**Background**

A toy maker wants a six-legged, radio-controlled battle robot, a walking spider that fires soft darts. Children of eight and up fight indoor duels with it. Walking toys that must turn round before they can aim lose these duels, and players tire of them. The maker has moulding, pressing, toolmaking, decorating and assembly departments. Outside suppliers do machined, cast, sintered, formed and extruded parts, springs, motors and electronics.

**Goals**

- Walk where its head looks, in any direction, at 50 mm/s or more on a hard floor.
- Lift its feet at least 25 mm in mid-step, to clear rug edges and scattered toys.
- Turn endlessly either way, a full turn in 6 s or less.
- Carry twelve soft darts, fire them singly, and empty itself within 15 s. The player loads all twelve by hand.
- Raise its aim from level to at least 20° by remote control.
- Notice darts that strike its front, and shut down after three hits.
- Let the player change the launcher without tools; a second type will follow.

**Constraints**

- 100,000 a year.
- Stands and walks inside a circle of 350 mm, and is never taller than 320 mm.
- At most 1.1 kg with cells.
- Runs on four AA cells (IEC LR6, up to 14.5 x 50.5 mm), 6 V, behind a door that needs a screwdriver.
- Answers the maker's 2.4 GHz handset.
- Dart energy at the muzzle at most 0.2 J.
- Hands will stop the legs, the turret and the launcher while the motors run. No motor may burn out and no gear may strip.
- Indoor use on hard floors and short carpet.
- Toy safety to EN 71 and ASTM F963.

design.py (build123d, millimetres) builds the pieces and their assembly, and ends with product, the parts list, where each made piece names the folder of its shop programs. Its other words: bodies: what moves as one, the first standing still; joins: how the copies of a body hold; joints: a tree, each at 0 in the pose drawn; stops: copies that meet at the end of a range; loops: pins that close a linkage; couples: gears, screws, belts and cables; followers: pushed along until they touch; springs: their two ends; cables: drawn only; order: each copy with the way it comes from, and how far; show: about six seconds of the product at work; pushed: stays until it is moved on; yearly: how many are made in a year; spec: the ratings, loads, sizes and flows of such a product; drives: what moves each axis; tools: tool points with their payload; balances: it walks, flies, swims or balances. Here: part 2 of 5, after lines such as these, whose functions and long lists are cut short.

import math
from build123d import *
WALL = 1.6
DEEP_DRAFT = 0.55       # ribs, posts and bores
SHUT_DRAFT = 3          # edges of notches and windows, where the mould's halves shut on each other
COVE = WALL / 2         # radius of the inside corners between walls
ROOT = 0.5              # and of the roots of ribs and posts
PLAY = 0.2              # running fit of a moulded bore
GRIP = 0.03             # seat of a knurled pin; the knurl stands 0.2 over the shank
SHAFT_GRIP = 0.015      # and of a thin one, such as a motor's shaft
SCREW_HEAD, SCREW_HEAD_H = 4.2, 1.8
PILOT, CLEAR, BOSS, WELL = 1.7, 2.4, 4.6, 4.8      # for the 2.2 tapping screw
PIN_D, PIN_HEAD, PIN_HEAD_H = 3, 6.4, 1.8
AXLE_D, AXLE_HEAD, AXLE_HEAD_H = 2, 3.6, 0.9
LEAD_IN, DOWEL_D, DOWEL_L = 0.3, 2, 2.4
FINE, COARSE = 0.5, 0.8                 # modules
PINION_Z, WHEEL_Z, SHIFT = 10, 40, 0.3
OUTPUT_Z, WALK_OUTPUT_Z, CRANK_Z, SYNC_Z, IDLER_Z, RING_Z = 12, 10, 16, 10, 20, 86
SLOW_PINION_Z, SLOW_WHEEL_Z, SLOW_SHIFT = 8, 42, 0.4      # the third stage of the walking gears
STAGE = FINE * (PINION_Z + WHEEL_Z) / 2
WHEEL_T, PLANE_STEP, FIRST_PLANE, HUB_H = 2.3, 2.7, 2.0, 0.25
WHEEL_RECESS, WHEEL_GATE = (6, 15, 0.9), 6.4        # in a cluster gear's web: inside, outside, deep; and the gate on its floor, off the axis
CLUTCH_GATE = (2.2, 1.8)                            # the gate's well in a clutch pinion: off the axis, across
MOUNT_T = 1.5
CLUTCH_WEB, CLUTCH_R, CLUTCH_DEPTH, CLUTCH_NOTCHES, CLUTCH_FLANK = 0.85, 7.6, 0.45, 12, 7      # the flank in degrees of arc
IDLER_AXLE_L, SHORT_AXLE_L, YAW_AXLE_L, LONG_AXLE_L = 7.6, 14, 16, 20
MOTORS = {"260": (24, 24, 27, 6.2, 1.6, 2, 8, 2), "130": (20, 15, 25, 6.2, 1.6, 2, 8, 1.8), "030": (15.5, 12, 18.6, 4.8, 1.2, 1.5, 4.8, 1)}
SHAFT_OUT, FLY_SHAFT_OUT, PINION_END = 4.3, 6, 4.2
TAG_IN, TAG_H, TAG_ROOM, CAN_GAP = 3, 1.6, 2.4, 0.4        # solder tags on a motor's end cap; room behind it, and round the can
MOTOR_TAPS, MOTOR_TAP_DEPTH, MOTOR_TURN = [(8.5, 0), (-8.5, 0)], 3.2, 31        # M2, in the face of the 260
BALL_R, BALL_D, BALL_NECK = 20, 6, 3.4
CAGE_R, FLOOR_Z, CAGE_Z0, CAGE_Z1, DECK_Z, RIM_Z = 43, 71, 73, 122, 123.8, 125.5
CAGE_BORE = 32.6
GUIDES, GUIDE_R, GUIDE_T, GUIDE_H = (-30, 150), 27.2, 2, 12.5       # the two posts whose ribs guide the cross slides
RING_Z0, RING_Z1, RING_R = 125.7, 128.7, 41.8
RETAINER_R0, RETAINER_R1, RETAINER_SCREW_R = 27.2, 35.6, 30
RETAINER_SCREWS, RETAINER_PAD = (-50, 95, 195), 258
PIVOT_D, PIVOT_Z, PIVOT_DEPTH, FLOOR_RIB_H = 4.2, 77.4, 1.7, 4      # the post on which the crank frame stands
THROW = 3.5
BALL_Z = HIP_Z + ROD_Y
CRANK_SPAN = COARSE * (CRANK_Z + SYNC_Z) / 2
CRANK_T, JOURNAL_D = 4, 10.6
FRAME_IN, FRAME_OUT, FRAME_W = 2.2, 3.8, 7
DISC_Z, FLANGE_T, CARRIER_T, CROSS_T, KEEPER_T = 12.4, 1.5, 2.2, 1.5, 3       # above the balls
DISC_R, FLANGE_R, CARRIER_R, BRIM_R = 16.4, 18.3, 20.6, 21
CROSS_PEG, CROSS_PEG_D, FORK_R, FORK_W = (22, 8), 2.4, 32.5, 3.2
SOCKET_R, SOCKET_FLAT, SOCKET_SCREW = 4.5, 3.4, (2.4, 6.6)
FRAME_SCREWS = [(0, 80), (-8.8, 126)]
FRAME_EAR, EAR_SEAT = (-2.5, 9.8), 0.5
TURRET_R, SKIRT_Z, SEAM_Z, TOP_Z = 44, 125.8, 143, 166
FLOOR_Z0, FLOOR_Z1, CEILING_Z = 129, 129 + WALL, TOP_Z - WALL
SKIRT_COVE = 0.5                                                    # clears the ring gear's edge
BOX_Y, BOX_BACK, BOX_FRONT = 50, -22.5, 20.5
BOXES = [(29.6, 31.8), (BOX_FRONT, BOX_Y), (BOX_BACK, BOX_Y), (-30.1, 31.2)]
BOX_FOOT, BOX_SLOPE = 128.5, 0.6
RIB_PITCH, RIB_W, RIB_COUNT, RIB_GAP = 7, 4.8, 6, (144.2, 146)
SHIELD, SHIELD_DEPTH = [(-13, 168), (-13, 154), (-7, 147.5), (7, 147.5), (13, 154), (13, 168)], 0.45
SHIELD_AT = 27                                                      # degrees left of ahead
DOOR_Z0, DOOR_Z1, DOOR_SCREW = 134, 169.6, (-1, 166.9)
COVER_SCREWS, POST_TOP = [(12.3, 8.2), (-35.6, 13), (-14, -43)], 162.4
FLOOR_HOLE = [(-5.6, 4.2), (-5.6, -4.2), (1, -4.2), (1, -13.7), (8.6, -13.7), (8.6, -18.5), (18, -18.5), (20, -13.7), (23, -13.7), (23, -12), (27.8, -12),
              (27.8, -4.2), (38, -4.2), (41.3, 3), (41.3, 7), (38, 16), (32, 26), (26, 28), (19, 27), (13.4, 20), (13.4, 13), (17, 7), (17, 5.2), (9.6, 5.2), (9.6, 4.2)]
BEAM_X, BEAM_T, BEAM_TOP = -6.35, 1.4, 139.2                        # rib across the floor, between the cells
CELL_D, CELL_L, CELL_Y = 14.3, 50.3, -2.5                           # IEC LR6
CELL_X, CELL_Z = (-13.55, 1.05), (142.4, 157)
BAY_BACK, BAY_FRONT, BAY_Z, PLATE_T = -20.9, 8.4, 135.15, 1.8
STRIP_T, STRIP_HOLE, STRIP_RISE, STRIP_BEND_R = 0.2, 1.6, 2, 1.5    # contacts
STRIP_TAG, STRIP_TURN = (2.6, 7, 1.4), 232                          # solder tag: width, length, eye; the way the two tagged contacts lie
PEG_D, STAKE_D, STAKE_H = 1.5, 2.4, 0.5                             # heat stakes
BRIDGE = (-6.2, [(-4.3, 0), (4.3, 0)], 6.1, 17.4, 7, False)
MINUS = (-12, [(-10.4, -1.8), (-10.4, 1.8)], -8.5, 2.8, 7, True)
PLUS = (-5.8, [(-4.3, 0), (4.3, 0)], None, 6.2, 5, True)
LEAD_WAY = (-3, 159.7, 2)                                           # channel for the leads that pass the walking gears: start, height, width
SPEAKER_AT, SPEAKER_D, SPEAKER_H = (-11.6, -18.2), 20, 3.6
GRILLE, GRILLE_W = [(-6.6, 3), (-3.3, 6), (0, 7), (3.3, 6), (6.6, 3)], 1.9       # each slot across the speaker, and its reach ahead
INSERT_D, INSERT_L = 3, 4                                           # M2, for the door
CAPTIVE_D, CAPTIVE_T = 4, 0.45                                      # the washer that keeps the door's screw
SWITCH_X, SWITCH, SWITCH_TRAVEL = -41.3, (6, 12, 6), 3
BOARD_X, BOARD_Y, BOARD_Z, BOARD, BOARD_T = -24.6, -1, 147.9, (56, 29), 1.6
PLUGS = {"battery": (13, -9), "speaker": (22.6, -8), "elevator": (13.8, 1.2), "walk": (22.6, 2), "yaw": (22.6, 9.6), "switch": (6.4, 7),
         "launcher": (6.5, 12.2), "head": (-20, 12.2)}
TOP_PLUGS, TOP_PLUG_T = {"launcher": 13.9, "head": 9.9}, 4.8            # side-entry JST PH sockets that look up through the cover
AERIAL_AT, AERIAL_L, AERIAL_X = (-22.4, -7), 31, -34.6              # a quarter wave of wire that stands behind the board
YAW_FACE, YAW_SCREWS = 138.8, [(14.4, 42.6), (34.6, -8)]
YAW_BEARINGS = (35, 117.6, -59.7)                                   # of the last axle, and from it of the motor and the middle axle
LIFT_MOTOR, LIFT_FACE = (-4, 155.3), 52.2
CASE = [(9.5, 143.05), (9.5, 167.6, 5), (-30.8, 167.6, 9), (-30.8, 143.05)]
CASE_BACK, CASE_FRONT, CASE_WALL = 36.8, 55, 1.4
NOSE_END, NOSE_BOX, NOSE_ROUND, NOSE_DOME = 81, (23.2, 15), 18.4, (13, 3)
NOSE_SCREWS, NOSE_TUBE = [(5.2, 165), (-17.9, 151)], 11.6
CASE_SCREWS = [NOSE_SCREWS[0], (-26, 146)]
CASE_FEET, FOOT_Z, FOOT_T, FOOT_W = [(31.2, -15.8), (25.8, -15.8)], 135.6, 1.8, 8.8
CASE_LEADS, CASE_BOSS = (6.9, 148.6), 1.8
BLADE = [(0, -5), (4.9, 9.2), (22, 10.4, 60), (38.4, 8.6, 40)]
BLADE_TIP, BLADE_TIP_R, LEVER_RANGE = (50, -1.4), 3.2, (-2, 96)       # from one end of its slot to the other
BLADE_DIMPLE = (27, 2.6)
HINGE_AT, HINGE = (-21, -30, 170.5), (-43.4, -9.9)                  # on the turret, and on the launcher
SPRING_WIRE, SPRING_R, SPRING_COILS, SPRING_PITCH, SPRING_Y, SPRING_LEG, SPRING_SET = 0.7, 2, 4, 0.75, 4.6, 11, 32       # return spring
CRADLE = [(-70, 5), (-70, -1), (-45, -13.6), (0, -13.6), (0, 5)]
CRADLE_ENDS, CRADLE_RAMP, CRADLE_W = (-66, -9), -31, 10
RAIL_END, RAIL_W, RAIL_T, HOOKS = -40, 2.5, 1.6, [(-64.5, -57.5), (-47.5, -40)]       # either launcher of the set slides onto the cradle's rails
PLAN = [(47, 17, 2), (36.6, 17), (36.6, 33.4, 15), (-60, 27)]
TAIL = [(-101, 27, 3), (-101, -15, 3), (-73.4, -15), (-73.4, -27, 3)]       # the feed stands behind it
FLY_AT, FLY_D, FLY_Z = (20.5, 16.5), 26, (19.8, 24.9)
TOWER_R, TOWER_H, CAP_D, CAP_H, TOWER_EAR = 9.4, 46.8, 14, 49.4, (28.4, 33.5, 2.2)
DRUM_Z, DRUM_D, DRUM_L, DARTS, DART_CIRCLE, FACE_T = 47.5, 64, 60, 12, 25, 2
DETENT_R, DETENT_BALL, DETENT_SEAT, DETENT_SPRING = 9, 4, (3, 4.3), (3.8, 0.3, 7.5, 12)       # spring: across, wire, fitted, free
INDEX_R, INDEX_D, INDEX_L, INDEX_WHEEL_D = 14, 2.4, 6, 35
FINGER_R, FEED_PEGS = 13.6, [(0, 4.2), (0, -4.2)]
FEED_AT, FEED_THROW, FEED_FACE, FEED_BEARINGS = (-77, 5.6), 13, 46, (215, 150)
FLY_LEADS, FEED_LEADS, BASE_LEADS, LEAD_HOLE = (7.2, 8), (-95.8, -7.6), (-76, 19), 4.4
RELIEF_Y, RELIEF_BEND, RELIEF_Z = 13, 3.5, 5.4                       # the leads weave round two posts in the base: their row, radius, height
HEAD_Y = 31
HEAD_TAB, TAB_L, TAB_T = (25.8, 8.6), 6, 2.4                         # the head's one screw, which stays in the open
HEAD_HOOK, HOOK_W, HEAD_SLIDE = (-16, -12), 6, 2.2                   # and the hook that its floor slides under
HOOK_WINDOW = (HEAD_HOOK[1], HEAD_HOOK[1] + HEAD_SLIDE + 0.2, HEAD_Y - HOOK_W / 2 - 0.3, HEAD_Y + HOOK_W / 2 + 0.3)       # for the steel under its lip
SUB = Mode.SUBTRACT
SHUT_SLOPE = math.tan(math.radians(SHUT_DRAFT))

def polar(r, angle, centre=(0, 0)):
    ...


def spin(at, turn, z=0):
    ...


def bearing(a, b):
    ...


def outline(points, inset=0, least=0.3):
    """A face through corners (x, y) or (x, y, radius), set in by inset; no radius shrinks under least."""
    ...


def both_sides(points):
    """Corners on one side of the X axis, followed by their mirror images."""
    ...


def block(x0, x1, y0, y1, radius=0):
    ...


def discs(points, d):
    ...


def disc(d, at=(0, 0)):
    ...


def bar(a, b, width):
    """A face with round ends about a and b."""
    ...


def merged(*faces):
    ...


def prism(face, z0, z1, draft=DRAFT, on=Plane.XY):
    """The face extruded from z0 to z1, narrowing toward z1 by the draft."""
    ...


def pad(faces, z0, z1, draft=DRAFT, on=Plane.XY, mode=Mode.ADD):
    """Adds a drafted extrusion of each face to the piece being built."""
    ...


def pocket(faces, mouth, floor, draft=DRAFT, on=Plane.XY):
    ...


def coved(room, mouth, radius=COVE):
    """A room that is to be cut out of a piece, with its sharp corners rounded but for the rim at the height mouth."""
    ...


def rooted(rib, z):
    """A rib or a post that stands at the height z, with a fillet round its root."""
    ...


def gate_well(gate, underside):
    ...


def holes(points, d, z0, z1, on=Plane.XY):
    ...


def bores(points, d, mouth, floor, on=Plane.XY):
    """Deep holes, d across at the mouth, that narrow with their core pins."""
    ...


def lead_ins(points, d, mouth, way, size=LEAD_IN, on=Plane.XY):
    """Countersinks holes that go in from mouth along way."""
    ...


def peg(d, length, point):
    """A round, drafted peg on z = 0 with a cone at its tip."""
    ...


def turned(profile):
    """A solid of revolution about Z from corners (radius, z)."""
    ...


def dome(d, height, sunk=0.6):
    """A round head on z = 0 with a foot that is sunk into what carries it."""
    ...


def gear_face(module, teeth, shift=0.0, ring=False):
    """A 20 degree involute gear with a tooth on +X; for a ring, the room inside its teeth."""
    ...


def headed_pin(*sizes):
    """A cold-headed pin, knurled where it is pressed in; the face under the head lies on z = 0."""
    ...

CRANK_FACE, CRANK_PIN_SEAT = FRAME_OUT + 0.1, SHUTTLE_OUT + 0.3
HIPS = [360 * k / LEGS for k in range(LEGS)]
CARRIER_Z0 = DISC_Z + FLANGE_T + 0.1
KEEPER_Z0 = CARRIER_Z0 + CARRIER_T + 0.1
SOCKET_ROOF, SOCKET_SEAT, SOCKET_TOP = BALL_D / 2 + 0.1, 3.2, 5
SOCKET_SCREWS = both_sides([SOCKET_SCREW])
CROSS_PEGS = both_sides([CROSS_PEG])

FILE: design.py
def make_carrier(way):
    """Holds the balls of three alternate legs; way is 1 for the upper carrier and -1 for the lower."""
    arms, ball = [Rot(0, 0, a) for a in HIPS[::2]], (BALL_R, 0)
    screws, pegs = [(BALL_R + x, y) for x, y in SOCKET_SCREWS], [polar(math.hypot(*p), GUIDES[0] + bearing((0, 0), p)) for p in CROSS_PEGS]
    spigot = (disc(BALL_D + 0.4, ball) - disc(2 * FLANGE_R + 0.4)).faces()[0]
    with BuildPart() as carrier:
        plan = merged(disc(2 * CARRIER_R), *(arm * bar(ball, at, 5) for arm in arms for at in screws), *(arm * disc(BALL_D + 0.6, ball) for arm in arms),
                      *(bar((0, 0), at, 4.4) for at in pegs))
        pad(plan, CARRIER_Z0, CARRIER_Z0 + CARRIER_T, 0)
        holes([(0, 0)], 2 * DISC_R + 0.3, CARRIER_Z0, KEEPER_Z0)
        add([Pos(*at, CARRIER_Z0 + CARRIER_T) * peg(CROSS_PEG_D, CROSS_T + 0.2, LEAD_IN) for at in pegs])
        # Each spigot enters a cup and roofs its ball; a screw boss stands on either side
        pad([arm * spigot for arm in arms], CARRIER_Z0, SOCKET_ROOF, DEEP_DRAFT)
        pad([arm * face for arm in arms for at in screws for face in (disc(BOSS + 0.2, at), bar((BALL_R + 0.5, 0), at, 1.8))], CARRIER_Z0, SOCKET_TOP, DEEP_DRAFT)
        pocket([arm * disc(PILOT + 0.1, at) for arm in arms for at in screws], SOCKET_TOP, CARRIER_Z0, DEEP_DRAFT)
        pocket([arm * disc(1.8, (BALL_R + 0.8, 0)) for arm in arms], CARRIER_Z0 + CARRIER_T, SOCKET_TOP, DEEP_DRAFT)
        if way < 0:
            mirror(about=Plane.XY, mode=Mode.REPLACE)
    return carrier.part


def make_upper_carrier():
    return make_carrier(1)


def make_lower_carrier():
    return make_carrier(-1)


def make_cross_slide():
    """An Oldham ring: its forks slide along X on the cage's ribs, the carrier's pegs along Y in its slots, so the carrier circles without turning."""
    (x, y), hole, slot = CROSS_PEG, 2 * FLANGE_R + 0.5, CROSS_PEG_D + 0.15
    sweep = lambda u, v, width: bar((u, v - THROW - 0.1), (u, v + THROW + 0.1), width)
    root = GUIDE_R - THROW - 0.2
    with BuildPart() as ring:
        pad(merged(sweep(0, 0, hole + 7), block(-FORK_R, FORK_R, -FORK_W, FORK_W, 1), block(x - 6, x + slot / 2 + 1.7, -y - THROW - 3, y + THROW + 3, 3)),
            KEEPER_Z0, KEEPER_Z0 + CROSS_T, 0)
        pocket([sweep(0, 0, hole), *(sweep(*at, slot) for at in CROSS_PEGS)], KEEPER_Z0, KEEPER_Z0 + CROSS_T, 0)
        pocket([block(way * root, way * (FORK_R + 1), -GUIDE_T / 2 - 0.06, GUIDE_T / 2 + 0.06) for way in (1, -1)], KEEPER_Z0, KEEPER_Z0 + CROSS_T, 0)
    return ring.part


def socket_cup():
    """The cup from outside, with a leaning flat across its mouth."""
    end, wide = -SOCKET_ROOF - 1.5, 2 * SOCKET_R
    return prism(disc(wide + 0.15), SOCKET_SEAT, end, DEEP_DRAFT) & prism(block(-wide, SOCKET_FLAT, -wide, wide), SOCKET_SEAT, end, SHUT_DRAFT)


def make_socket(way):
    """The cup round one ball, open toward the leg for the rod's neck. It slips over a carrier's spigot and takes two screws."""
    mouth = outline(both_sides([(0, 0), (2.1, 2.35), (7, 4.85)]))
    with BuildPart() as socket:
        add(socket_cup())
        pad(merged(disc(2 * SOCKET_R + 0.15), *(bar((0, 0), at, BOSS + 0.2) for at in SOCKET_SCREWS)), SOCKET_SEAT, SOCKET_TOP, 0)
        pocket(disc(BALL_D + 0.35), SOCKET_TOP, -SOCKET_ROOF, DEEP_DRAFT)
        lead_ins([(0, 0)], BALL_D + 0.35, SOCKET_TOP, -1)
        pocket(mouth, SOCKET_TOP, -SOCKET_ROOF, DEEP_DRAFT)
        holes(SOCKET_SCREWS, CLEAR, SOCKET_SEAT, SOCKET_TOP)
        if way < 0:
            mirror(about=Plane.XY, mode=Mode.REPLACE)
    return socket.part


def make_upper_socket():
    return make_socket(1)


def make_lower_socket():
    return make_socket(-1)


# ======== Gears, motors and the crank frame

def cluster(wheel, pinion, length, draft=0.0, hub=4):
    """A wheel on z = 0 with a pinion above it."""
    with BuildPart() as gear:
        pad(wheel, 0, WHEEL_T, 0)
        pad(pinion, WHEEL_T, WHEEL_T + length, draft)
        pad(disc(hub), 0, -HUB_H, 0)
        holes([(0, 0)], AXLE_D + 0.12, -1, WHEEL_T + length)
        lead_ins([(0, 0)], AXLE_D + 0.12, WHEEL_T + length, -1, 0.2)
    return gear.part


WALK_PINION_L, YAW_PINION_L, ZINC_HUB = 7.4, 3.4, 7


def make_cluster_gear():
    """The recess in its web runs clear of the tip of the elevator nose's lower screw."""
    inner, outer, deep = WHEEL_RECESS
    with BuildPart() as gear:
        add(cluster(gear_face(FINE, WHEEL_Z, -SHIFT), gear_face(FINE, PINION_Z, SHIFT), PLANE_STEP))
        pocket(disc(outer) - disc(inner), 0, deep, 10)
    return gear.part


def make_walk_cluster_gear():
    """From here to the cranks the walking gears are of zinc."""
    return cluster(gear_face(FINE, WHEEL_Z, -SHIFT), gear_face(FINE, SLOW_PINION_Z, SLOW_SHIFT), PLANE_STEP, hub=ZINC_HUB)


def make_walk_output_gear():
    return cluster(gear_face(FINE, SLOW_WHEEL_Z, -SLOW_SHIFT), gear_face(COARSE, WALK_OUTPUT_Z), WALK_PINION_L, DEEP_DRAFT, ZINC_HUB)


NOTCHES = [360 * (k + 0.5) / CLUTCH_NOTCHES for k in range(CLUTCH_NOTCHES)]


def notch(angle):
    return [polar(CLUTCH_R, angle - CLUTCH_FLANK), polar(CLUTCH_R + CLUTCH_DEPTH, angle), polar(CLUTCH_R, angle + CLUTCH_FLANK)]


def make_clutch_wheel():
    """A 40-tooth wheel, hollowed to a notched cup."""
    with BuildPart() as wheel:
        pad(gear_face(FINE, WHEEL_Z, -SHIFT), 0, WHEEL_T, 0)
        pad(disc(4), 0, -HUB_H, 0)
        pocket(outline([corner for angle in NOTCHES for corner in notch(angle)]), WHEEL_T, CLUTCH_WEB, 0)
        holes([(0, 0)], AXLE_D + 0.12, -1, WHEEL_T)
        lead_ins([(0, 0)], AXLE_D + 0.12, CLUTCH_WEB, -1, 0.2)
    return wheel.part


def clutch_pinion(module, teeth, length, arm):
    """A pinion with four springy arms, arm thick, whose noses lie in the cup's notches and ride out of them under overload."""
    outer, tip = CLUTCH_R - CLUTCH_DEPTH, NOTCHES[2]
    end = tip + CLUTCH_FLANK
    rims = [Edge.make_three_point_arc(*(polar(r, way * a) for a in (-end, 0, end))) for r, way in ((outer, 1), (outer - arm, -1))]
    bow = Face(Wire([rims[0], Edge.make_line(rims[0] @ 1, rims[1] @ 0), rims[1], Edge.make_line(rims[1] @ 1, rims[0] @ 0)]))
    noses = [outline([polar(outer - 0.3, a - CLUTCH_FLANK), *notch(a), polar(outer - 0.3, a + CLUTCH_FLANK)]) for a in (tip, -tip)]
    with BuildPart() as pinion:
        pad(merged(disc(6.6), block(0.3 - outer, outer - 0.3, -0.9, 0.9), *(Rot(0, 0, a) * face for a in (0, 180) for face in (bow, *noses))),
            CLUTCH_WEB + 0.05, WHEEL_T, 0)
        pad(gear_face(module, teeth, SHIFT if module == FINE else 0), WHEEL_T, WHEEL_T + length, 0)
        holes([(0, 0)], AXLE_D + 0.12, 0, WHEEL_T + length)
        lead_ins([(0, 0)], AXLE_D + 0.12, WHEEL_T + length, -1)
        gate_well(CLUTCH_GATE, CLUTCH_WEB + 0.05)
    return pinion.part


def make_walk_clutch_pinion():
    """Slips at 20 N mm, which is 0.47 N m on the cranks, when a leg is held."""
    return clutch_pinion(FINE, PINION_Z, PLANE_STEP, 0.9)


def make_yaw_clutch_pinion():
    """Slips at 80 N mm, which is 0.55 N m on the turret."""
    return clutch_pinion(COARSE, OUTPUT_Z, YAW_PINION_L, 1.35)


def make_elevator_clutch_pinion():
    """Slips at 29 N mm, which is 0.11 N m on the lever, when that meets an end of its slot."""
    return clutch_pinion(FINE, PINION_Z, PLANE_STEP, 1)


def spur(module, teeth, z0, z1, bore):
    with BuildPart() as gear:
        pad(gear_face(module, teeth, SHIFT if module == FINE else 0), z0, z1, 0)
        holes([(0, 0)], bore, z0, z1)
    return gear.part


def make_motor_pinion():
    return spur(FINE, PINION_Z, FIRST_PLANE - 0.2, PINION_END, MOTORS["130"][5] - SHAFT_GRIP)


def make_feed_pinion():
    return spur(FINE, PINION_Z, FIRST_PLANE - 0.2, PINION_END, MOTORS["030"][5] - SHAFT_GRIP)


def make_sync_gear():
    return spur(COARSE, SYNC_Z, -CRANK_T / 2, CRANK_T / 2, AXLE_D + 0.12)


def make_idler_gear():
    with BuildPart() as gear:
        add(spur(COARSE, IDLER_Z, -CRANK_T / 2, CRANK_T / 2, AXLE_D + 0.12))
        for way in (1, -1):
            pocket(disc(10.6) - disc(5), way * CRANK_T / 2, way * 0.9, 0)
    return gear.part


def make_crank():
    """A gear between two journals, with two holes right through it for the crank pins, half a turn apart."""
    with BuildPart() as crank:
        for way in (1, -1):
            pad(gear_face(COARSE, CRANK_Z), 0, way * CRANK_T / 2, DEEP_DRAFT)
            pad(disc(JOURNAL_D), way * CRANK_T / 2, way * CRANK_FACE, 0)
            pocket(discs([(0, 2.5), (0, -2.5)], 3.2), way * CRANK_FACE, 0, 3)
        holes([(THROW, 0), (-THROW, 0)], AXLE_D - GRIP, -5, 5)
    return crank.part


def can(size, gap=0.0):
    """A motor's section, with its flats toward X."""
    across, flats = MOTORS[size][:2]
    return disc(across + 2 * gap) if flats == across else (disc(across + 2 * gap) & block(-flats / 2 - gap, flats / 2 + gap, -across, across)).faces()[0]


def tags(size, out=0.0):
    """The two solder tags of a motor, out from its end cap."""
    across, _, length = MOTORS[size][:3]
    return [(0, way * (across / 2 - TAG_IN), -length - out) for way in (1, -1)]


def motor(size, taps=()):
    """The can of a brushed motor, its front face on z = 0 and its shaft along +Z."""
    _, _, length, boss, boss_h, shaft, tail, tail_h = MOTORS[size]
    with BuildPart() as case:
        pad(can(size), 0, -length, 0)
        pad(disc(boss), 0, boss_h, 0)
        pad(disc(tail), -length, -length - tail_h, 0)
        pad([block(-0.75, 0.75, y - 0.15, y + 0.15) for _, y, _ in tags(size)], -length, -length - TAG_H, 0)
        holes([(0, 0)], shaft + 0.06, 1 - length, boss_h)
        for at in taps:
            holes([at], 2, -MOTOR_TAP_DEPTH, 0)
    return case.part


def rotor(size, out):
    with BuildPart() as shaft:
        pad(disc(MOTORS[size][5]), 1.1 - MOTORS[size][2], out, 0)
    return shaft.part


UPPER_CRANK, SYNC_AT, LOWER_CRANK = (0, BALL_Z + CRANK_SPAN), (0, BALL_Z), (0, BALL_Z - CRANK_SPAN)
IDLER_AT = polar(COARSE * (CRANK_Z + IDLER_Z) / 2, 78, UPPER_CRANK)
WALK_A = polar(COARSE * (IDLER_Z + WALK_OUTPUT_Z) / 2, 40, IDLER_AT)
WALK_B, WALK_MOTOR = polar(STAGE, 68, WALK_A), polar(STAGE, 104, WALK_A)
WALK_FACE = 15.1            # the walking motor's face, right of the middle
WALK_SCREW, WALK_SEAT = (18, 158.6), -5
WALK_CUP_L, WALK_LUG_Z, WALK_LUG_T, WALK_LUG_RIM = 14, 139.5, 2, 2.8      # the motor's cup, and the two lugs by which it stands on the turret
WALK_LUG_SCREW, WALK_LUG_NOTCH = (16.5, 9.4), (13.5, 6)                   # each off the motor's axis and from its face
WALK_LUG_REACH, WALK_LUG_L = (size + WALK_LUG_RIM for size in WALK_LUG_SCREW)
WALK_FEET = [(WALK_MOTOR[0] + way * WALK_LUG_SCREW[0], -WALK_FACE - WALK_LUG_SCREW[1]) for way in (1, -1)]
WALK_MOTOR_SCREWS = [polar(x, MOTOR_TURN, WALK_MOTOR) for x, _ in MOTOR_TAPS]
THRUST = FIRST_PLANE + PLANE_STEP - HUB_H - 0.1        # from a motor's face to the boss over the second cluster
FRAME_FOOT = 3.6


def frame_half(side, top):
    """One plate of the crank frame, in side view; side is 1 for the turret's right."""
    bottom = PIVOT_Z - PIVOT_DEPTH
    plate = [(-FRAME_W, 121, 2), (-FRAME_W, 86, 5), (-FRAME_FOOT - 0.1, bottom - 0.1), (FRAME_FOOT + 0.1, bottom - 0.1), (FRAME_W, 86, 5), (FRAME_W, 122, 2),
             *top, (-11.6, FLOOR_Z0), (-11.6, 124, 2)]
    x, z = FRAME_EAR
    pad(outline(plate), side * FRAME_IN, side * FRAME_OUT, 0)
    pad(block(x - 2.3, x + 2.3, FLOOR_Z0 - 4.6, FLOOR_Z0 - 0.02), side * FRAME_OUT, side * (z + 2.6), 0.55)
    holes([(side * z, x)], PILOT, FLOOR_Z0 - 5, FLOOR_Z0, Plane.ZX)
    holes([UPPER_CRANK, LOWER_CRANK], JOURNAL_D + PLAY, -5, 5)
    holes([SYNC_AT, IDLER_AT], AXLE_D - GRIP if side > 0 else AXLE_D + 0.05, -5, 5)


def make_frame_right():
    with BuildPart() as frame:
        frame_half(1, [(5.8, FLOOR_Z0)])
        # Between the plates, a saddle sits over the cage's pivot
        low, gap, crown = PIVOT_Z - PIVOT_DEPTH, PIVOT_D / 2 + 0.1, FRAME_SCREWS[0][1] + BOSS / 2
        saddle = [(-FRAME_FOOT, low), (-gap, low), (-gap, PIVOT_Z), (gap, PIVOT_Z), (gap, low), (FRAME_FOOT, low), (2.4, crown, 2), (-2.4, crown, 2)]
        pad([outline(saddle), disc(BOSS, FRAME_SCREWS[1])], FRAME_IN, -FRAME_IN, DEEP_DRAFT)
        holes(FRAME_SCREWS, PILOT, -5, 5)
    return frame.part


def make_frame_left():
    """Reaches up into the turret, where it carries the walking gears' axles."""
    top = [(17, 128, 4), (17, 136, 3), (21, 145, 3), (21, 161.4, 2.5), (14, 161.4, 2.5), (10.6, 140, 3), (8, 133), (1, FLOOR_Z0, 8)]
    with BuildPart() as frame:
        frame_half(-1, top)
        pad(disc(BOSS, WALK_A), -FRAME_OUT, WALK_SEAT, 0)
        pad(disc(5, WALK_B), -FRAME_IN, WALK_FACE - FIRST_PLANE - 2 * PLANE_STEP - WHEEL_T - 0.2, DEEP_DRAFT)
        pad(disc(BOSS + 0.4, WALK_SCREW), -FRAME_IN, WALK_FACE - MOUNT_T, DEEP_DRAFT)
        holes([WALK_A], AXLE_D - GRIP, WALK_SEAT, WALK_FACE)
        holes([WALK_B], AXLE_D - GRIP, WALK_FACE - MOUNT_T - SHORT_AXLE_L, WALK_FACE)
        bores([WALK_SCREW], PILOT + 0.1, WALK_FACE - MOUNT_T, -FRAME_IN)
        holes(FRAME_SCREWS, CLEAR, -5, 5)
    return frame.part


def walk_lug_notch():
    """Lets the elevator's foot pass the walking motor's front lug."""
    x, (ahead, deep) = WALK_MOTOR[0], WALK_LUG_NOTCH
    return prism(block(x + ahead, x + WALK_LUG_REACH + 0.6, WALK_LUG_Z - 0.6, WALK_LUG_Z + WALK_LUG_T + 0.4), WALK_FACE, WALK_FACE + deep, SHUT_DRAFT)


def make_walk_motor_mount():
    """Carries the motor and the far ends of the walking gears' axles. One screw ties it to the crank frame, and two to the turret's floor."""
    face, cup, x, low = WALK_FACE, MOTORS["260"][0], WALK_MOTOR[0], WALK_LUG_Z - 0.03
    with BuildPart() as mount:
        pad(merged(disc(cup + 3.4, WALK_MOTOR), bar(WALK_MOTOR, WALK_SCREW, 6), bar(WALK_MOTOR, WALK_A, 7)), face, face - MOUNT_T, 0)
        pad(disc(cup + 3.4, WALK_MOTOR), face, face + WALK_CUP_L)
        pad(block(x - WALK_LUG_REACH, x + WALK_LUG_REACH, low, low + WALK_LUG_T), face, face + WALK_LUG_L, DEEP_DRAFT)
        add(walk_lug_notch(), mode=SUB)
        holes([(-v, u) for u, v in WALK_FEET], CLEAR, low, low + WALK_LUG_T, Plane.ZX)
        bores([WALK_MOTOR], cup + 0.5, face + WALK_CUP_L, face)
        pad(disc(4, WALK_B), face - MOUNT_T, face - THRUST, 0)
        holes(WALK_MOTOR_SCREWS, 2.2, 0, face)
        holes([WALK_MOTOR], MOTORS["260"][3] + 0.1, 0, face)
        holes([WALK_A, WALK_B], AXLE_D + 0.05, 0, face)
        lead_ins([WALK_A], AXLE_D + 0.05, face - MOUNT_T, 1)
        lead_ins([WALK_B], AXLE_D + 0.05, face - THRUST, 1)
        holes([WALK_SCREW], CLEAR, 0, face)
    return mount.part


# ======== Turret

YAW_A = polar(COARSE * (RING_Z - OUTPUT_Z) / 2, YAW_BEARINGS[0])
YAW_MOTOR, YAW_B = (polar(STAGE, a, YAW_A) for a in YAW_BEARINGS[1:])
RETAINER_AT = [polar(RETAINER_SCREW_R, a) for a in RETAINER_SCREWS]
FRAME_EARS = [(FRAME_EAR[0], way * FRAME_EAR[1]) for way in (1, -1)]
RIBS = [(BOX_BACK + BOX_FRONT) / 2 + RIB_PITCH * (k - (RIB_COUNT - 1) / 2) for k in range(RIB_COUNT)]
BOARD_ENDS = [BOARD_Y + way * BOARD[0] / 2 for way in (-1, 1)]


def make_retainer():
    """Runs between the cage's deck and the ring gear, and centres the turret."""
    low, high = DECK_Z + 0.1, RING_Z0 - 0.2
    with BuildPart() as retainer:
        pad(disc(2 * RETAINER_R1), low, high, 0)
        pad(disc(2 * CAGE_BORE - 0.5) - disc(2 * CAGE_BORE - 3), low, CAGE_Z1 + 0.3, 0)
        holes([(0, 0)], 2 * RETAINER_R0, low, high)
        pocket(block(20, 27.6, -11, -7.4), low, high, 0)
        pad(discs(RETAINER_AT, BOSS + 0.2), high, FLOOR_Z0)
        pad(disc(4.2, YAW_B), high, FLOOR_Z0 - 0.1)
        pad(disc(3.6, polar(RETAINER_SCREW_R, RETAINER_PAD)), high, FLOOR_Z0)
        pad(disc(4.6, YAW_A), low, CAGE_Z1 + 0.3, 0)
        holes(RETAINER_AT, PILOT, low, FLOOR_Z0)
        holes([YAW_A], AXLE_D - GRIP, CAGE_Z1, FLOOR_Z0)
        holes([YAW_B], AXLE_D - GRIP, YAW_FACE - 0.3 - SHORT_AXLE_L, FLOOR_Z0)
    return retainer.part


def turret_body(z0, z1, inset=0.0, radius=0.0):
    """The round body with its two side boxes, from the seam to z1; radius rounds its corners."""
    drum, boxes = prism(disc(2 * (TURRET_R - inset)), z0, z1), prism(outline(both_sides(BOXES), inset), z0, z1)
    foot = BOX_FOOT + inset * math.hypot(1, BOX_SLOPE)
    if z1 < z0:
        boxes &= turned([(0, foot - 4 * BOX_SLOPE), (TURRET_R - 4, foot - 4 * BOX_SLOPE), (TURRET_R + 16, foot + 16 * BOX_SLOPE),
                         (TURRET_R + 16, TOP_Z), (0, TOP_Z)])
    return coved(drum, z0, radius).fuse(coved(boxes.solid(), z0, radius)) if radius else drum.fuse(boxes)


def panel_ribs(z0, z1, reach):
    """The ribs of the right side box, which match those of the door."""
    return [prism(block(x - RIB_W / 2, x + RIB_W / 2, -BOX_Y - reach, -BOX_Y + 0.9), z0, z1) for x in RIBS]


def stand(face, top):
    """Stands a rib or a post on the turret's floor, with a fillet at its root as far as that floor is level."""
    rib = prism(face, FLOOR_Z1, top, DEEP_DRAFT)
    add([rib, rooted(rib, FLOOR_Z1) & prism(disc(2 * TURRET_R + 1.6), FLOOR_Z0, FLOOR_Z1 + 2 * ROOT, 0) & turret_body(SEAM_Z, FLOOR_Z0, WALL / 2)])


def doorway(z):
    """The mouth of the cell bay, from the seam to z."""
    return prism(block(BAY_BACK - 0.7, BAY_FRONT + 0.7, BOX_Y - 4, BOX_Y + 3), SEAM_Z, z, SHUT_DRAFT)


def bowl_notches():
    """Over the door's sill, and for the switch's slider."""
    return [doorway(BAY_Z - 0.2), prism(block(-TURRET_R - 2, SWITCH_X, -3.4, 3.4), SEAM_Z, SEAM_Z - SWITCH[2] + 1.2, SHUT_DRAFT)]


def make_turret_bowl():
    sx, sy, sz = SWITCH
    plate = CELL_Y - PLATE_T
    with BuildPart() as bowl:
        add(turret_body(SEAM_Z, SKIRT_Z))
        add(turret_body(SEAM_Z, FLOOR_Z1, WALL, COVE), mode=SUB)
        add(coved(prism(disc(2 * RING_R + 0.8), SKIRT_Z, FLOOR_Z0), SKIRT_Z, SKIRT_COVE), mode=SUB)
        add(panel_ribs(SEAM_Z, DOOR_Z0 + 0.6, 1))
        add(bowl_notches(), mode=SUB)
        # Cell bay, and the beam that carries the crank frame
        (u, v), back, front = COVER_SCREWS[0], BAY_BACK - 1.7, BAY_FRONT + 1.7
        stand(outline([(back, plate - 1.7), (BAY_BACK + 1.3, plate - 1.7), (BAY_BACK + 1.3, plate - 0.03), (BAY_BACK, plate - 0.03), (BAY_BACK, BOX_Y - 9), (back, BOX_Y - 9)]),
              CELL_Z[1] + 3)
        stand(block(BAY_FRONT, front, 5.3, BOX_Y - 6), CELL_Z[1] + 3)
        pad(outline([(BAY_FRONT + 0.6, 5.4), (u - 0.6, v - 2.2), (u - 0.6, v + 2.2), (BAY_FRONT + 0.6, v + 4.6)]), FLOOR_Z1, CELL_Z[1] + 3, DEEP_DRAFT)
        for x in CELL_X:
            stand(block(x - 0.7, x + 0.7, 6, BOX_Y - 6.5), BAY_Z)
        stand(block(BEAM_X - BEAM_T / 2, BEAM_X + BEAM_T / 2, -38, 38), BEAM_TOP)
        # Seats of contact plate, crank frame, board and switch
        pad([block(-10, BEAM_X, plate - 1.4, plate - 0.03), block(-10, BEAM_X, CELL_Y + 0.03, CELL_Y + 1.4)], FLOOR_Z1, FLOOR_Z1 + 3, DEEP_DRAFT)
        pad([bar(at, (BEAM_X + 2, at[1]), BOSS + 0.4) for at in FRAME_EARS], FLOOR_Z1 - 0.2, FLOOR_Z1 + EAR_SEAT, 0)
        for y, way in zip(BOARD_ENDS, (-1, 1)):
            pad(block(BOARD_X - BOARD_T - 1.6, BOARD_X + 2.4, y - way * 1.2, y + way * 1.7), FLOOR_Z1, SEAM_Z, DEEP_DRAFT)
            pocket(block(BOARD_X - BOARD_T - 0.15, BOARD_X + 0.15, y - way * 2, y + way * 0.2), SEAM_Z, BOARD_Z - BOARD[1] / 2, DEEP_DRAFT)
        pad([block(SWITCH_X - 1.4, SWITCH_X + sx + 1.5, way * (sy / 2 - 1.4), way * (sy / 2 + 1.5)) for way in (1, -1)], FLOOR_Z1, SEAM_Z, DEEP_DRAFT)
        pocket(block(SWITCH_X - 0.1, SWITCH_X + sx + 0.1, -sy / 2 - 0.1, sy / 2 + 0.1), SEAM_Z, SEAM_Z - sz, DEEP_DRAFT)
        x, y = AERIAL_X, BOARD_Y - AERIAL_AT[0]
        pad([(block(-TURRET_R, x + 2.5, y + way * 0.5, y + way * 2.1) & disc(2 * TURRET_R - WALL)).faces()[0] for way in (1, -1)], FLOOR_Z1, SEAM_Z, DEEP_DRAFT)
        pad(bar(*CASE_FEET, 1.6), FLOOR_Z1 - 0.2, FOOT_Z, DEEP_DRAFT)
        pocket(outline(FLOOR_HOLE), FLOOR_Z1 + COVE, FLOOR_Z0 - SKIRT_COVE, 0)
        holes([*RETAINER_AT, *FRAME_EARS], CLEAR, FLOOR_Z0, FLOOR_Z1 + EAR_SEAT)
        # Screw posts; the tall ones are cored from both ends
        for places, top in ((COVER_SCREWS, POST_TOP), (YAW_SCREWS, YAW_FACE - MOUNT_T), (WALK_FEET, WALK_LUG_Z)):
            for at in places:
                stand(disc(BOSS + (top - FLOOR_Z1) * 0.02, at), top)
            bores(places, PILOT + 0.05, top, max(top - 12, FLOOR_Z1 - 0.6))
        bores(COVER_SCREWS, 2.6, FLOOR_Z0 - 1, POST_TOP - 11.5)
        pad(discs(CASE_FEET, BOSS + 0.1), FLOOR_Z1 - 0.2, FOOT_Z, DEEP_DRAFT)
        bores(CASE_FEET, PILOT + 0.05, FOOT_Z, FLOOR_Z1 - 0.6)
    return bowl.part

def socket_room(name, gap=0.3):
    """Round one of the main board's two top sockets and the flange of its plug, seen from above."""
    y, half = BOARD_Y - PLUGS[name][0], TOP_PLUGS[name] / 2 + gap
    return block(BOARD_X - BOARD_T - TOP_PLUG_T - 1.2, BOARD_X - BOARD_T + gap, y - half, y + half)


def elevator_gap():
    return prism(block(CASE_BACK - MOUNT_T - 0.1, 60, CASE[2][0] - 0.1, CASE[0][0] + 0.1), SEAM_Z, TOP_Z, -DEEP_DRAFT)


def cover_notches():
    """For the cells, the elevator and the head of one of its screws. Beside the gear case the edge stays upright outside, and leans from its inner corner."""
    lean = (CEILING_Z - SEAM_Z) * SHUT_SLOPE
    back, left, slope = CASE_BACK - MOUNT_T - 0.1, CASE[0][0] + 0.1, (CEILING_Z - SEAM_Z) * math.tan(math.radians(DEEP_DRAFT))
    inner, outer = TURRET_R - WALL - 1.6, TURRET_R - 1
    top = [(inner, left + slope), (back - slope, left + slope), (back - slope, CASE[2][0]), (inner - 5, CASE[2][0])]
    foot = [(outer, left), (inner, left + 2 * slope + 0.1), (back - slope - lean, left + 2 * slope), (back - slope - lean, CASE[2][0] - lean), (outer - 5, CASE[2][0] - lean)]
    gap = ConvexPolyhedron([*((*p, CEILING_Z) for p in top), *((*p, SEAM_Z) for p in foot)], mode=Mode.PRIVATE).solid().clean()
    u, v = CASE_SCREWS[1]
    return [doorway(CEILING_Z), gap, prism(block(CASE_BACK - MOUNT_T - SCREW_HEAD_H - 0.7, CASE_BACK, u - 2.9, u + 2.9), SEAM_Z, v + 2.4, SHUT_DRAFT)]


def make_turret_cover():
    x, y, z = HINGE_AT
    plate = CELL_Y - PLATE_T
    upright = lambda face, y0, y1: prism(face, -y0, -y1, 0, Plane.XZ)
    with BuildPart() as cover:
        add(turret_body(SEAM_Z, TOP_Z))
        add(turret_body(SEAM_Z, CEILING_Z, WALL, COVE), mode=SUB)
        add(panel_ribs(RIB_GAP[1], TOP_Z - 1.5, 1))
        skin = prism(disc(200), SEAM_Z, TOP_Z + 1, 0).cut(turret_body(SEAM_Z, TOP_Z + 2, SHIELD_DEPTH))
        shields = [Rot(0, 0, SHIELD_AT) * prism(outline(SHIELD), 38, 50, 0, Plane.YZ)]
        shields += [Rot(0, 0, way * 26.6) * Pos(0, way * 26.2) * prism(outline([(u / 2, v) for u, v in SHIELD]), 36, 46, 0, Plane.YZ) for way in (1, -1)]
        add([patch for shield in shields for patch in (skin & shield).solids()], mode=SUB)
        add([elevator_gap(), *cover_notches()], mode=SUB)
        u, v = CASE_SCREWS[0]
        pocket(block(CASE_BACK - MOUNT_T - SCREW_HEAD_H - 0.5, CASE_BACK, u - 2.6, u + 2.6), CEILING_Z, v + 2.4, DEEP_DRAFT)
        # Lugs for the door's screw, the cradle and the head
        pad(block(DOOR_SCREW[0] - 2.6, DOOR_SCREW[0] + 2.6, BOX_Y - 7, BOX_Y - 0.45), TOP_Z, DOOR_Z1 - 0.2)
        holes([DOOR_SCREW], INSERT_D, -BOX_Y, INSERT_L + 1.8 - BOX_Y, Plane.XZ)
        for way in (1, -1):
            lug = prism(block(x - 3.4, x + 3.4, y + way * (CRADLE_W + 0.2), y + way * (CRADLE_W + 3.6)), TOP_Z, z + 3.3, DEEP_DRAFT)
            add(lug & upright(outline([(x - 4, TOP_Z), (x + 4, TOP_Z), (x + 3.2, z + 3.2, 3), (x - 3.2, z + 3.2, 3)]), y - 20, y + 20))
        holes([(x, z)], PIN_D - GRIP, -y - 20, -y + 20, Plane.XZ)
        (u, v), (heel, toe) = HEAD_TAB, HEAD_HOOK
        pad(block(u - TAB_L / 2, u + TAB_L / 2, HEAD_Y - TAB_T / 2, HEAD_Y + TAB_T / 2), TOP_Z, TOP_Z + v + 3, DEEP_DRAFT)
        holes([(u, TOP_Z + v)], CLEAR, -HEAD_Y - 2, -HEAD_Y + 2, Plane.XZ)
        floor, tip = TOP_Z + WALL + 0.1, toe + HEAD_SLIDE - 0.2
        hook = [(heel + 1.6, TOP_Z), (toe, TOP_Z), (toe, floor), (tip - 0.6, floor), (tip, floor + 0.4), (tip, floor + 2), (heel + 1.7, floor + 2)]
        add(upright(outline(hook), HEAD_Y - HOOK_W / 2, HEAD_Y + HOOK_W / 2))
        pocket(block(*HOOK_WINDOW), CEILING_Z, TOP_Z, 0)
        # Ribs that hold contact plate, board and switch down
        pad([block(BAY_BACK + 3, BAY_FRONT - 1.4, plate - 1.4, plate - 0.03), block(-8, -4.5, CELL_Y + 0.03, CELL_Y + 1.4)], CEILING_Z,
            CEILING_Z - 2.4, DEEP_DRAFT)
        for edge, way in zip(BOARD_ENDS, (1, -1)):
            pad(block(BOARD_X - BOARD_T - 1.5, BOARD_X + 1.5, edge + way * 0.4, edge + way * 1.7), CEILING_Z, BOARD_Z + BOARD[1] / 2 - 1.5, DEEP_DRAFT)
            pocket(block(BOARD_X - BOARD_T - 0.1, BOARD_X + 0.1, edge, edge + way * 2), BOARD_Z, BOARD_Z + BOARD[1] / 2 + 0.05, 0)
        pad(block(-TURRET_R + WALL - 0.3, SWITCH_X + 3, -0.8, 0.8), CEILING_Z, SEAM_Z, DEEP_DRAFT)
        pad(discs(COVER_SCREWS, WELL + 2.4), CEILING_Z, POST_TOP - 0.8)
        holes(COVER_SCREWS, BOSS + 0.15, POST_TOP - 0.8, POST_TOP)
        holes(COVER_SCREWS, WELL, TOP_Z - 1.9, TOP_Z)
        holes(COVER_SCREWS, CLEAR, POST_TOP, TOP_Z)
        pocket([disc(MOTORS["130"][6] + 0.2, YAW_MOTOR), Pos(*YAW_MOTOR) * bar((0, -11.4), (0, 11.4), 2.6)], CEILING_Z, TOP_Z, 0)
        pocket([socket_room(name) for name in TOP_PLUGS], CEILING_Z, TOP_Z, 0)
        # The speaker's seat and grille lie under the launcher
        pad(disc(SPEAKER_D + 2.6, SPEAKER_AT), CEILING_Z, CEILING_Z - 2)
        holes([SPEAKER_AT], SPEAKER_D + 0.2, CEILING_Z - 2, CEILING_Z)
        pocket([Pos(*SPEAKER_AT) * bar((-min(reach, 4), v), (reach, v), GRILLE_W) for v, reach in GRILLE], TOP_Z, CEILING_Z, 0)
    return cover.part


def along_strip(at, turn, x, y=0.0):
    return polar(y, turn + 90, polar(x, turn, at))


def strip_pegs(contacts, way, staked):
    """Two pegs for each (contact, place, turn), as moulded or with their ends melted over the strip."""
    pegs = [along_strip(at, turn, *hole) for contact, at, turn in contacts for hole in contact[1]]
    pad(discs(pegs, PEG_D), 0, way * (STRIP_T + STAKE_H * (1 if staked else (STAKE_D / PEG_D) ** 2)), 0)
    if staked:
        pad(discs(pegs, STAKE_D), way * STRIP_T, way * (STRIP_T + STAKE_H), 0)


def tag_face(contact):
    """Where the outer face of a contact's tag stands along the strip."""
    return contact[0] - 0.4 - STRIP_BEND_R - STRIP_T


# the middle of a cell's end, and the way from it along the strip
DOOR_BRIDGES = [((CELL_X[0], CELL_Z[0]), 0), ((CELL_X[1], CELL_Z[1]), 180)]
PLATE_CONTACTS = {"Bridge contact": (BRIDGE, (CELL_X[1], CELL_Z[0]), 90), "Minus contact": (MINUS, (CELL_X[0], CELL_Z[0]), STRIP_TURN),
                  "Plus contact": (PLUS, (CELL_X[0], CELL_Z[1]), STRIP_TURN - 180)}
SOLDER_TAGS = [(along_strip(at, turn, tag_face(contact)), turn) for contact, at, turn in PLATE_CONTACTS.values() if contact[5]]
TAG_EYE = STRIP_TAG[1] - 1.3


def make_battery_door(staked=True):
    """Drawn in side view from the turret's right, its inner face on z = 0."""
    with BuildPart() as door:
        pad(outline([(BOX_BACK, DOOR_Z1), (BOX_BACK, DOOR_Z0 + 4), (BOX_BACK + 5, DOOR_Z0), (BOX_FRONT - 5, DOOR_Z0), (BOX_FRONT, DOOR_Z0 + 4),
                     (BOX_FRONT, DOOR_Z1)]), 0, -WALL)
        for low, high in ((DOOR_Z0 + 4.4, RIB_GAP[0]), (RIB_GAP[1], DOOR_Z1 - 0.4)):
            pad([block(x - RIB_W / 2, x + RIB_W / 2, low, high) for x in RIBS], -WALL, -WALL - 1, 20)
        holes([DOOR_SCREW], WELL, -WALL, -WALL - 1.1)
        pad(disc(CAPTIVE_D + 1.2, DOOR_SCREW) - disc(CAPTIVE_D - 0.02, DOOR_SCREW), 0, CAPTIVE_T, 0)
        holes([DOOR_SCREW], CLEAR, 1, -WALL)
        strip_pegs([(BRIDGE, *place) for place in DOOR_BRIDGES], 1, staked)
        # A hook behind the sill, with the window through which its steel comes
        middle, sill = sum(CELL_X) / 2, BAY_Z - 0.15
        pad(block(middle - 2, middle + 2, sill, sill + 1.4), 0, WALL + 1.6, 0)
        pad(block(middle - 2, middle + 2, sill - 1.2, sill), WALL + 0.4, WALL + 1.6, 0)
        pocket(block(middle - 2.1, middle + 2.1, DOOR_Z0 - 1, sill), 0, -WALL, 0)
    return door.part


def make_contact_plate(staked=True):
    """Closes the inner end of the cell bay."""
    with BuildPart() as plate:
        back, front, top = BAY_BACK + 0.05, BAY_FRONT - 1.2, CEILING_Z - 0.05
        pad(outline([(back + 2.4, FLOOR_Z1), (front, FLOOR_Z1), (front, top), (back, top), (back, FLOOR_Z1 + 2.4)]), 0, PLATE_T, 0)
        strip_pegs(PLATE_CONTACTS.values(), -1, staked)
        pocket([spin(at, turn) * block(-0.3, STRIP_BEND_R + STRIP_T + 0.1, -STRIP_TAG[0] / 2 - 0.2, STRIP_TAG[0] / 2 + 0.2) for at, turn in SOLDER_TAGS], 0, PLATE_T, 0)
        start, height, wide = LEAD_WAY
        pad([block(start, BAY_FRONT - 1.3, height + way * wide / 2, height + way * (wide / 2 + 1.1)) for way in (1, -1)], PLATE_T, PLATE_T + 2.6, 0)
        half = BEAM_T / 2 + 0.15
        flank = [(half + ROOT, FLOOR_Z1), (half, FLOOR_Z1 + ROOT), (half, BEAM_TOP + 0.2)]
        pocket(outline([*((BEAM_X + u, v) for u, v in flank), *((BEAM_X - u, v) for u, v in reversed(flank))]), 0, PLATE_T, 0)
    return plate.part


def leaf_angle(contact):
    return math.degrees(math.atan2(STRIP_RISE, contact[3] - contact[2]))


def contact_strip(contact):
    """A strip on two pegs; its leaf presses on a cell's minus end, and its flat part takes a plus end. A tag stands out behind the plate for the iron."""
    start, pegs, bend, tip, width, tagged = contact
    (tag_w, tag_l, eye), r, x = STRIP_TAG, STRIP_BEND_R, tag_face(contact)
    with BuildPart() as strip:
        if bend is None:
            pad(block(start, tip, -width / 2, width / 2), 0, STRIP_T, 0)
        else:
            pad(outline([(start, 0), (bend, 0, r + STRIP_T), (tip, STRIP_RISE), polar(STRIP_T, 90 + leaf_angle(contact), (tip, STRIP_RISE)),
                         (bend - STRIP_T * math.tan(math.radians(leaf_angle(contact) / 2)), STRIP_T, r), (start, STRIP_T)]), -width / 2, width / 2, 0, Plane.XZ)
        if tagged:
            pad(outline([(start, 0), (start, STRIP_T), (x, STRIP_T, r + STRIP_T), (x, -tag_l), (x + STRIP_T, -tag_l), (x + STRIP_T, 0, r)]),
                -tag_w / 2, tag_w / 2, 0, Plane.XZ)
            holes([(0, -TAG_EYE)], eye, x - 1, x + 1, Plane.YZ)
        holes(pegs, STRIP_HOLE, 0, STRIP_T)
    return strip.part


def make_bridge_contact():
    return contact_strip(BRIDGE)


def make_minus_contact():
    return contact_strip(MINUS)


def make_plus_contact():
    return contact_strip(PLUS)


def make_yaw_motor_mount():
    across, flats = MOTORS["130"][:2]
    with BuildPart() as mount:
        plan = merged(disc(across + 2.8, YAW_MOTOR) & block(YAW_MOTOR[0] - 6, YAW_MOTOR[0] + 6, 0, 50), bar(YAW_MOTOR, YAW_SCREWS[0], 5.4),
                      bar(YAW_MOTOR, YAW_B, 8), bar(YAW_B, YAW_SCREWS[1], 5.6))
        pad(plan, YAW_FACE, YAW_FACE - MOUNT_T, 0)
        pad(disc(across + 2.8, YAW_MOTOR) & block(YAW_MOTOR[0] - 5, YAW_MOTOR[0] + 5, 0, 50), YAW_FACE, YAW_FACE + 8, DEEP_DRAFT)
        bores([YAW_MOTOR], across + 0.3, YAW_FACE + 8, YAW_FACE)
        # A lug bears on the motor's flat, and a boss on the second cluster
        pad(Pos(*YAW_MOTOR) * block(0, flats / 2 + 1.4, -5, 2), YAW_FACE, YAW_FACE - MOUNT_T, 0)
        pad(Pos(*YAW_MOTOR) * block(flats / 2 + 0.1, flats / 2 + 1.4, -5, 2), YAW_FACE, YAW_FACE + 3, 0)
        pad(disc(4, YAW_B), YAW_FACE - MOUNT_T, YAW_FACE - THRUST, 0)
        holes([YAW_MOTOR], MOTORS["130"][3] + 0.1, FLOOR_Z1, YAW_FACE)
        holes([YAW_A, YAW_B], AXLE_D + 0.05, FLOOR_Z1, YAW_FACE)
        lead_ins([YAW_A], AXLE_D + 0.05, YAW_FACE - MOUNT_T, 1)
        lead_ins([YAW_B], AXLE_D + 0.05, YAW_FACE - THRUST, 1)
        holes(YAW_SCREWS, CLEAR, FLOOR_Z1, YAW_FACE)
    return mount.part


def make_main_board():
    """Radio, controller and motor drivers."""
    with BuildPart() as board:
        pad(block(-BOARD[0] / 2, BOARD[0] / 2, -BOARD[1] / 2, BOARD[1] / 2), 0, BOARD_T, 0)
    return board.part


# ======== Elevator

LEVER_AT = polar(STAGE, 180, LIFT_MOTOR)
LEVER_Z = LIFT_FACE - FIRST_PLANE - 4 * PLANE_STEP - WHEEL_T


def make_elevator_case():
    """The gear case, open to the rear."""
    inside, deep = CASE_FRONT - CASE_WALL, LIFT_FACE - MOUNT_T
    with BuildPart() as case:
        pad(outline(CASE), CASE_BACK, CASE_FRONT, DEEP_DRAFT)
        pocket(outline(CASE, CASE_WALL), CASE_BACK, inside, DEEP_DRAFT)
        # Seats of motor, axle and screws
        pad(lift_motor(1.6), inside, deep, 0)
        pocket(lift_motor(CAN_GAP / 2), CASE_FRONT, LIFT_FACE, 0)
        pad(bar(LEVER_AT, NOSE_SCREWS[1], BOSS), inside, deep - 0.15, 0)
        add([prism(face, inside, CASE_BACK, DEEP_DRAFT) & prism(outline(CASE, CASE_WALL / 2), inside, CASE_BACK, 0) for face in discs(CASE_SCREWS, BOSS + 0.4)])
        holes([LIFT_MOTOR], MOTORS["130"][3] + 0.1, deep, LIFT_FACE)
        holes([LEVER_AT], AXLE_D + 0.05, deep - 1, inside + 0.3)
        holes(NOSE_SCREWS, PILOT, deep - 0.2, CASE_FRONT)
        bores(CASE_SCREWS, PILOT + 0.1, CASE_BACK, deep - 1.5)
        lead_ins([LEVER_AT], AXLE_D + 0.05, deep - 0.15, 1)
        pad(disc(4.5, CASE_LEADS), inside, CASE_BACK, DEEP_DRAFT)        # walls the leads off from the wheels
        bores([CASE_LEADS], 2.5, CASE_FRONT, CASE_BACK)
        pocket(block(CASE[2][0] - 1, LEVER_AT[0] + 11.5, LEVER_AT[1] - 5.4, CASE[1][1] + 1), CASE_BACK, LEVER_Z + WHEEL_T + 0.3, 0)
    return case.part


def lift_motor(gap):
    return spin(LIFT_MOTOR, 90) * can("130", gap)


def make_elevator_nose():
    """The cap over the elevator's motor, with a duct for its leads."""
    seat, at, (u, v) = LIFT_FACE + MOTORS["130"][2] + 0.1, Pos(*LIFT_MOTOR), CASE_LEADS
    with BuildPart() as nose:
        pad(at * block(-NOSE_BOX[0] / 2, NOSE_BOX[0] / 2, -NOSE_BOX[1] / 2, NOSE_BOX[1] / 2, 0.8), CASE_FRONT, NOSE_END, DEEP_DRAFT)
        pad(at * (disc(NOSE_BOX[0] - 0.5) & block(-12, 12, -NOSE_ROUND / 2, NOSE_ROUND / 2)), CASE_FRONT, NOSE_END, DEEP_DRAFT)
        pad(block(u - 7, u + 2.4, v - 2.4, v + 2.5, 0.6), CASE_FRONT, NOSE_END - 0.3, DEEP_DRAFT)
        add(Pos(*LIFT_MOTOR, NOSE_END) * dome(*NOSE_DOME))
        pad([bar(p, polar(2, bearing(p, LIFT_MOTOR), p), 5) for p in NOSE_SCREWS], CASE_FRONT, CASE_FRONT + NOSE_TUBE, DEEP_DRAFT)
        # A collar bears on the motor's end cap; round it is room for tags, joints and capacitor
        room = prism(lift_motor(CAN_GAP), CASE_FRONT, seat + TAG_ROOM, DEEP_DRAFT) - prism(disc(MOTORS["130"][6] + 2.5, LIFT_MOTOR), NOSE_END, seat, 0)
        add(coved(room.solid(), CASE_FRONT, 0.65), mode=SUB)
        add(coved(prism(block(u - 6, u + 1.1, v - 1.1, v + 1.3), CASE_FRONT, seat + TAG_ROOM - 0.1, DEEP_DRAFT), CASE_FRONT, 0.65), mode=SUB)
        add(coved(prism(disc(MOTORS["130"][6] + 0.4, LIFT_MOTOR), seat, NOSE_END + 0.4, DEEP_DRAFT), seat), mode=SUB)
        bores(NOSE_SCREWS, CLEAR + 0.2, CASE_FRONT, CASE_FRONT + NOSE_TUBE)
    return nose.part


def make_elevator_back():
    """Carries the axles, and stands on two posts of the turret's floor with a foot between gussets."""
    back, (heel, y), half = CASE_BACK - MOUNT_T, CASE_FEET[1], FOOT_W / 2
    heel -= 2.5
    with BuildPart() as plate:
        pad(merged(outline(CASE), block(y - half - 0.1, y + half + 0.1, FOOT_Z, SEAM_Z + 1)), CASE_BACK, back, 0)
        pad(block(y - half, y + half, FOOT_Z, FOOT_Z + FOOT_T + 0.1), back, heel, DEEP_DRAFT)
        gusset = prism(outline([(FOOT_Z - 1, back + 1), (FOOT_Z - 1, heel), (FOOT_Z + FOOT_T + 0.5, heel), (SEAM_Z + 9, back), (SEAM_Z + 9, back + 1)]), -30, 0, 0, Plane.YZ)
        add([prism(block(y + way * (half - 1.6), y + way * half, FOOT_Z, SEAM_Z + 10), back, heel, DEEP_DRAFT) & gusset for way in (1, -1)])
        holes([(v, u) for u, v in CASE_FEET], CLEAR, -FOOT_Z - 2, -FOOT_Z + 1, Plane.XZ)
        pad(discs([LEVER_AT, LIFT_MOTOR], BOSS), back - CASE_BOSS, LEVER_Z - 0.1, 0)
        holes([LEVER_AT, LIFT_MOTOR], AXLE_D - GRIP, back - CASE_BOSS, LEVER_Z)
        holes(CASE_SCREWS, CLEAR, back, CASE_BACK)
        pocket(bar(CASE_LEADS, (CASE[0][0] + 2, CASE_LEADS[1]), 2.6), back, CASE_BACK, 0)
    return plate.part


def make_elevator_lever():
    """The last wheel of the elevator, with the blade that lifts the launcher."""
    with BuildPart() as lever:
        tip = [polar(BLADE_TIP_R * 0.98, a, BLADE_TIP) for a in (64, -90)]
        pad(merged(gear_face(FINE, WHEEL_Z, -SHIFT), outline([*BLADE, *tip]), disc(2 * BLADE_TIP_R, BLADE_TIP)), 0, WHEEL_T, 0)
        holes([(0, 0)], AXLE_D + 0.12, 0, WHEEL_T)
        pocket(disc(5, BLADE_DIMPLE), 0, 0.3, 30)
        holes([BLADE_DIMPLE], 1.2, 0, 0.9)
    return lever.part


# ======== Launcher

FLYS = [FLY_AT, (FLY_AT[0], -FLY_AT[1])]
TOWER_EARS = [(FLY_AT[0], way * TOWER_EAR[0]) for way in (1, -1)]
RELIEF_POSTS = [(BASE_LEADS[0] - k * RELIEF_BEND, RELIEF_Y) for k in (1, 3)]
BASE_PLAN = [*PLAN, *TAIL, *both_sides(PLAN)[len(PLAN):]]
DART_Z = DRUM_Z - DART_CIRCLE
BORES = [360 * k / DARTS for k in range(DARTS)]
FEED_MOTOR, FEED_B = (polar(STAGE, a, FEED_AT) for a in FEED_BEARINGS)
FEED_WHEEL = FEED_FACE - FIRST_PLANE - 2 * PLANE_STEP
FINGER_TURN = math.degrees(math.asin((INDEX_D / 2 - FEED_AT[1]) / FINGER_R))      # as it stands halfway through a step
DETENT_FLOOR = -DRUM_L - DETENT_BALL - DETENT_SPRING[2]
YOKE_Z, ARM_Z, FOOT = (12.3, 15.5), DART_Z + 2.5, (-8.6, 15, 2.6)
YOKE_GAP, YOKE_WALL = PIN_D / 2 + 0.1, 1.8
# Each feed axle: where it stands, the face under its head, its shoulder in the cover, and its tip
FEED_AXLES = [(at, seat, shoulder, shoulder + 4) for at, seat, shoulder in ((FEED_AT, DRUM_Z - INDEX_R + 1.3, FEED_FACE + 0.4),
                                                                            (FEED_B, FEED_WHEEL - WHEEL_T - 0.1, FEED_FACE - 2))]


def tub(inset):
    plan = block(CRADLE_ENDS[0] + inset, CRADLE_ENDS[1] - inset, inset - CRADLE_W, CRADLE_W - inset)
    return prism(plan, 0, -20, DEEP_DRAFT) & prism(outline(CRADLE, inset), -20, 20, 0, Plane.XZ)


def cradle_ramp():
    """The room over the tub's sloping front."""
    front, floor = CRADLE_ENDS[1] + 1, CRADLE[2][1]
    return prism(outline([(CRADLE_RAMP, 0), (front, floor + 1.8), (front, 1), (CRADLE_RAMP, 1)]), -20, 20, 0, Plane.XZ)


def make_cradle():
    """The tub on the elevation pin, with the two rails for a launcher."""
    with BuildPart() as cradle:
        add(tub(0))
        add(tub(WALL), mode=SUB)
        floor = CRADLE[2][1]
        pad([block(CRADLE_ENDS[0], RAIL_END, way * (CRADLE_W - 1), way * (CRADLE_W + RAIL_W), 0.5) for way in (1, -1)], 0, -RAIL_T, 0)
        add(cradle_ramp(), mode=SUB)
        pad(block(CRADLE_ENDS[1] - 7, CRADLE_ENDS[1] - 4, -6, 6), floor, HINGE[1] - (HINGE_AT[2] - TOP_Z), 0)
        pocket(block(HINGE[0] - SPRING_LEG - 2, HINGE[0] + 3.6, SPRING_Y - 0.7, CRADLE_W - WALL + 0.06), 0, floor - 1, DEEP_DRAFT)
        holes([HINGE], PIN_D + PLAY, -CRADLE_W, CRADLE_W, Plane.XZ)
    return cradle.part


ELEVATION_PIN = (PIN_D, 2 * (CRADLE_W + 3.6), 5.4, 1.5)


def make_elevation_pin():
    return headed_pin(*ELEVATION_PIN)


def spring_leg(drop, lean, hand):
    """The tip of a leg that rests on a face drop under the pin, and the bearing at which it leaves the coil; hand is 1 for the front one."""
    tip = polar(math.hypot(SPRING_LEG, drop - SPRING_WIRE / 2), bearing((0, 0), (hand * SPRING_LEG, SPRING_WIRE / 2 - drop)) + lean)
    return tip, (bearing((0, 0), tip) + hand * math.degrees(math.acos(SPRING_R / math.hypot(*tip)))) % 360
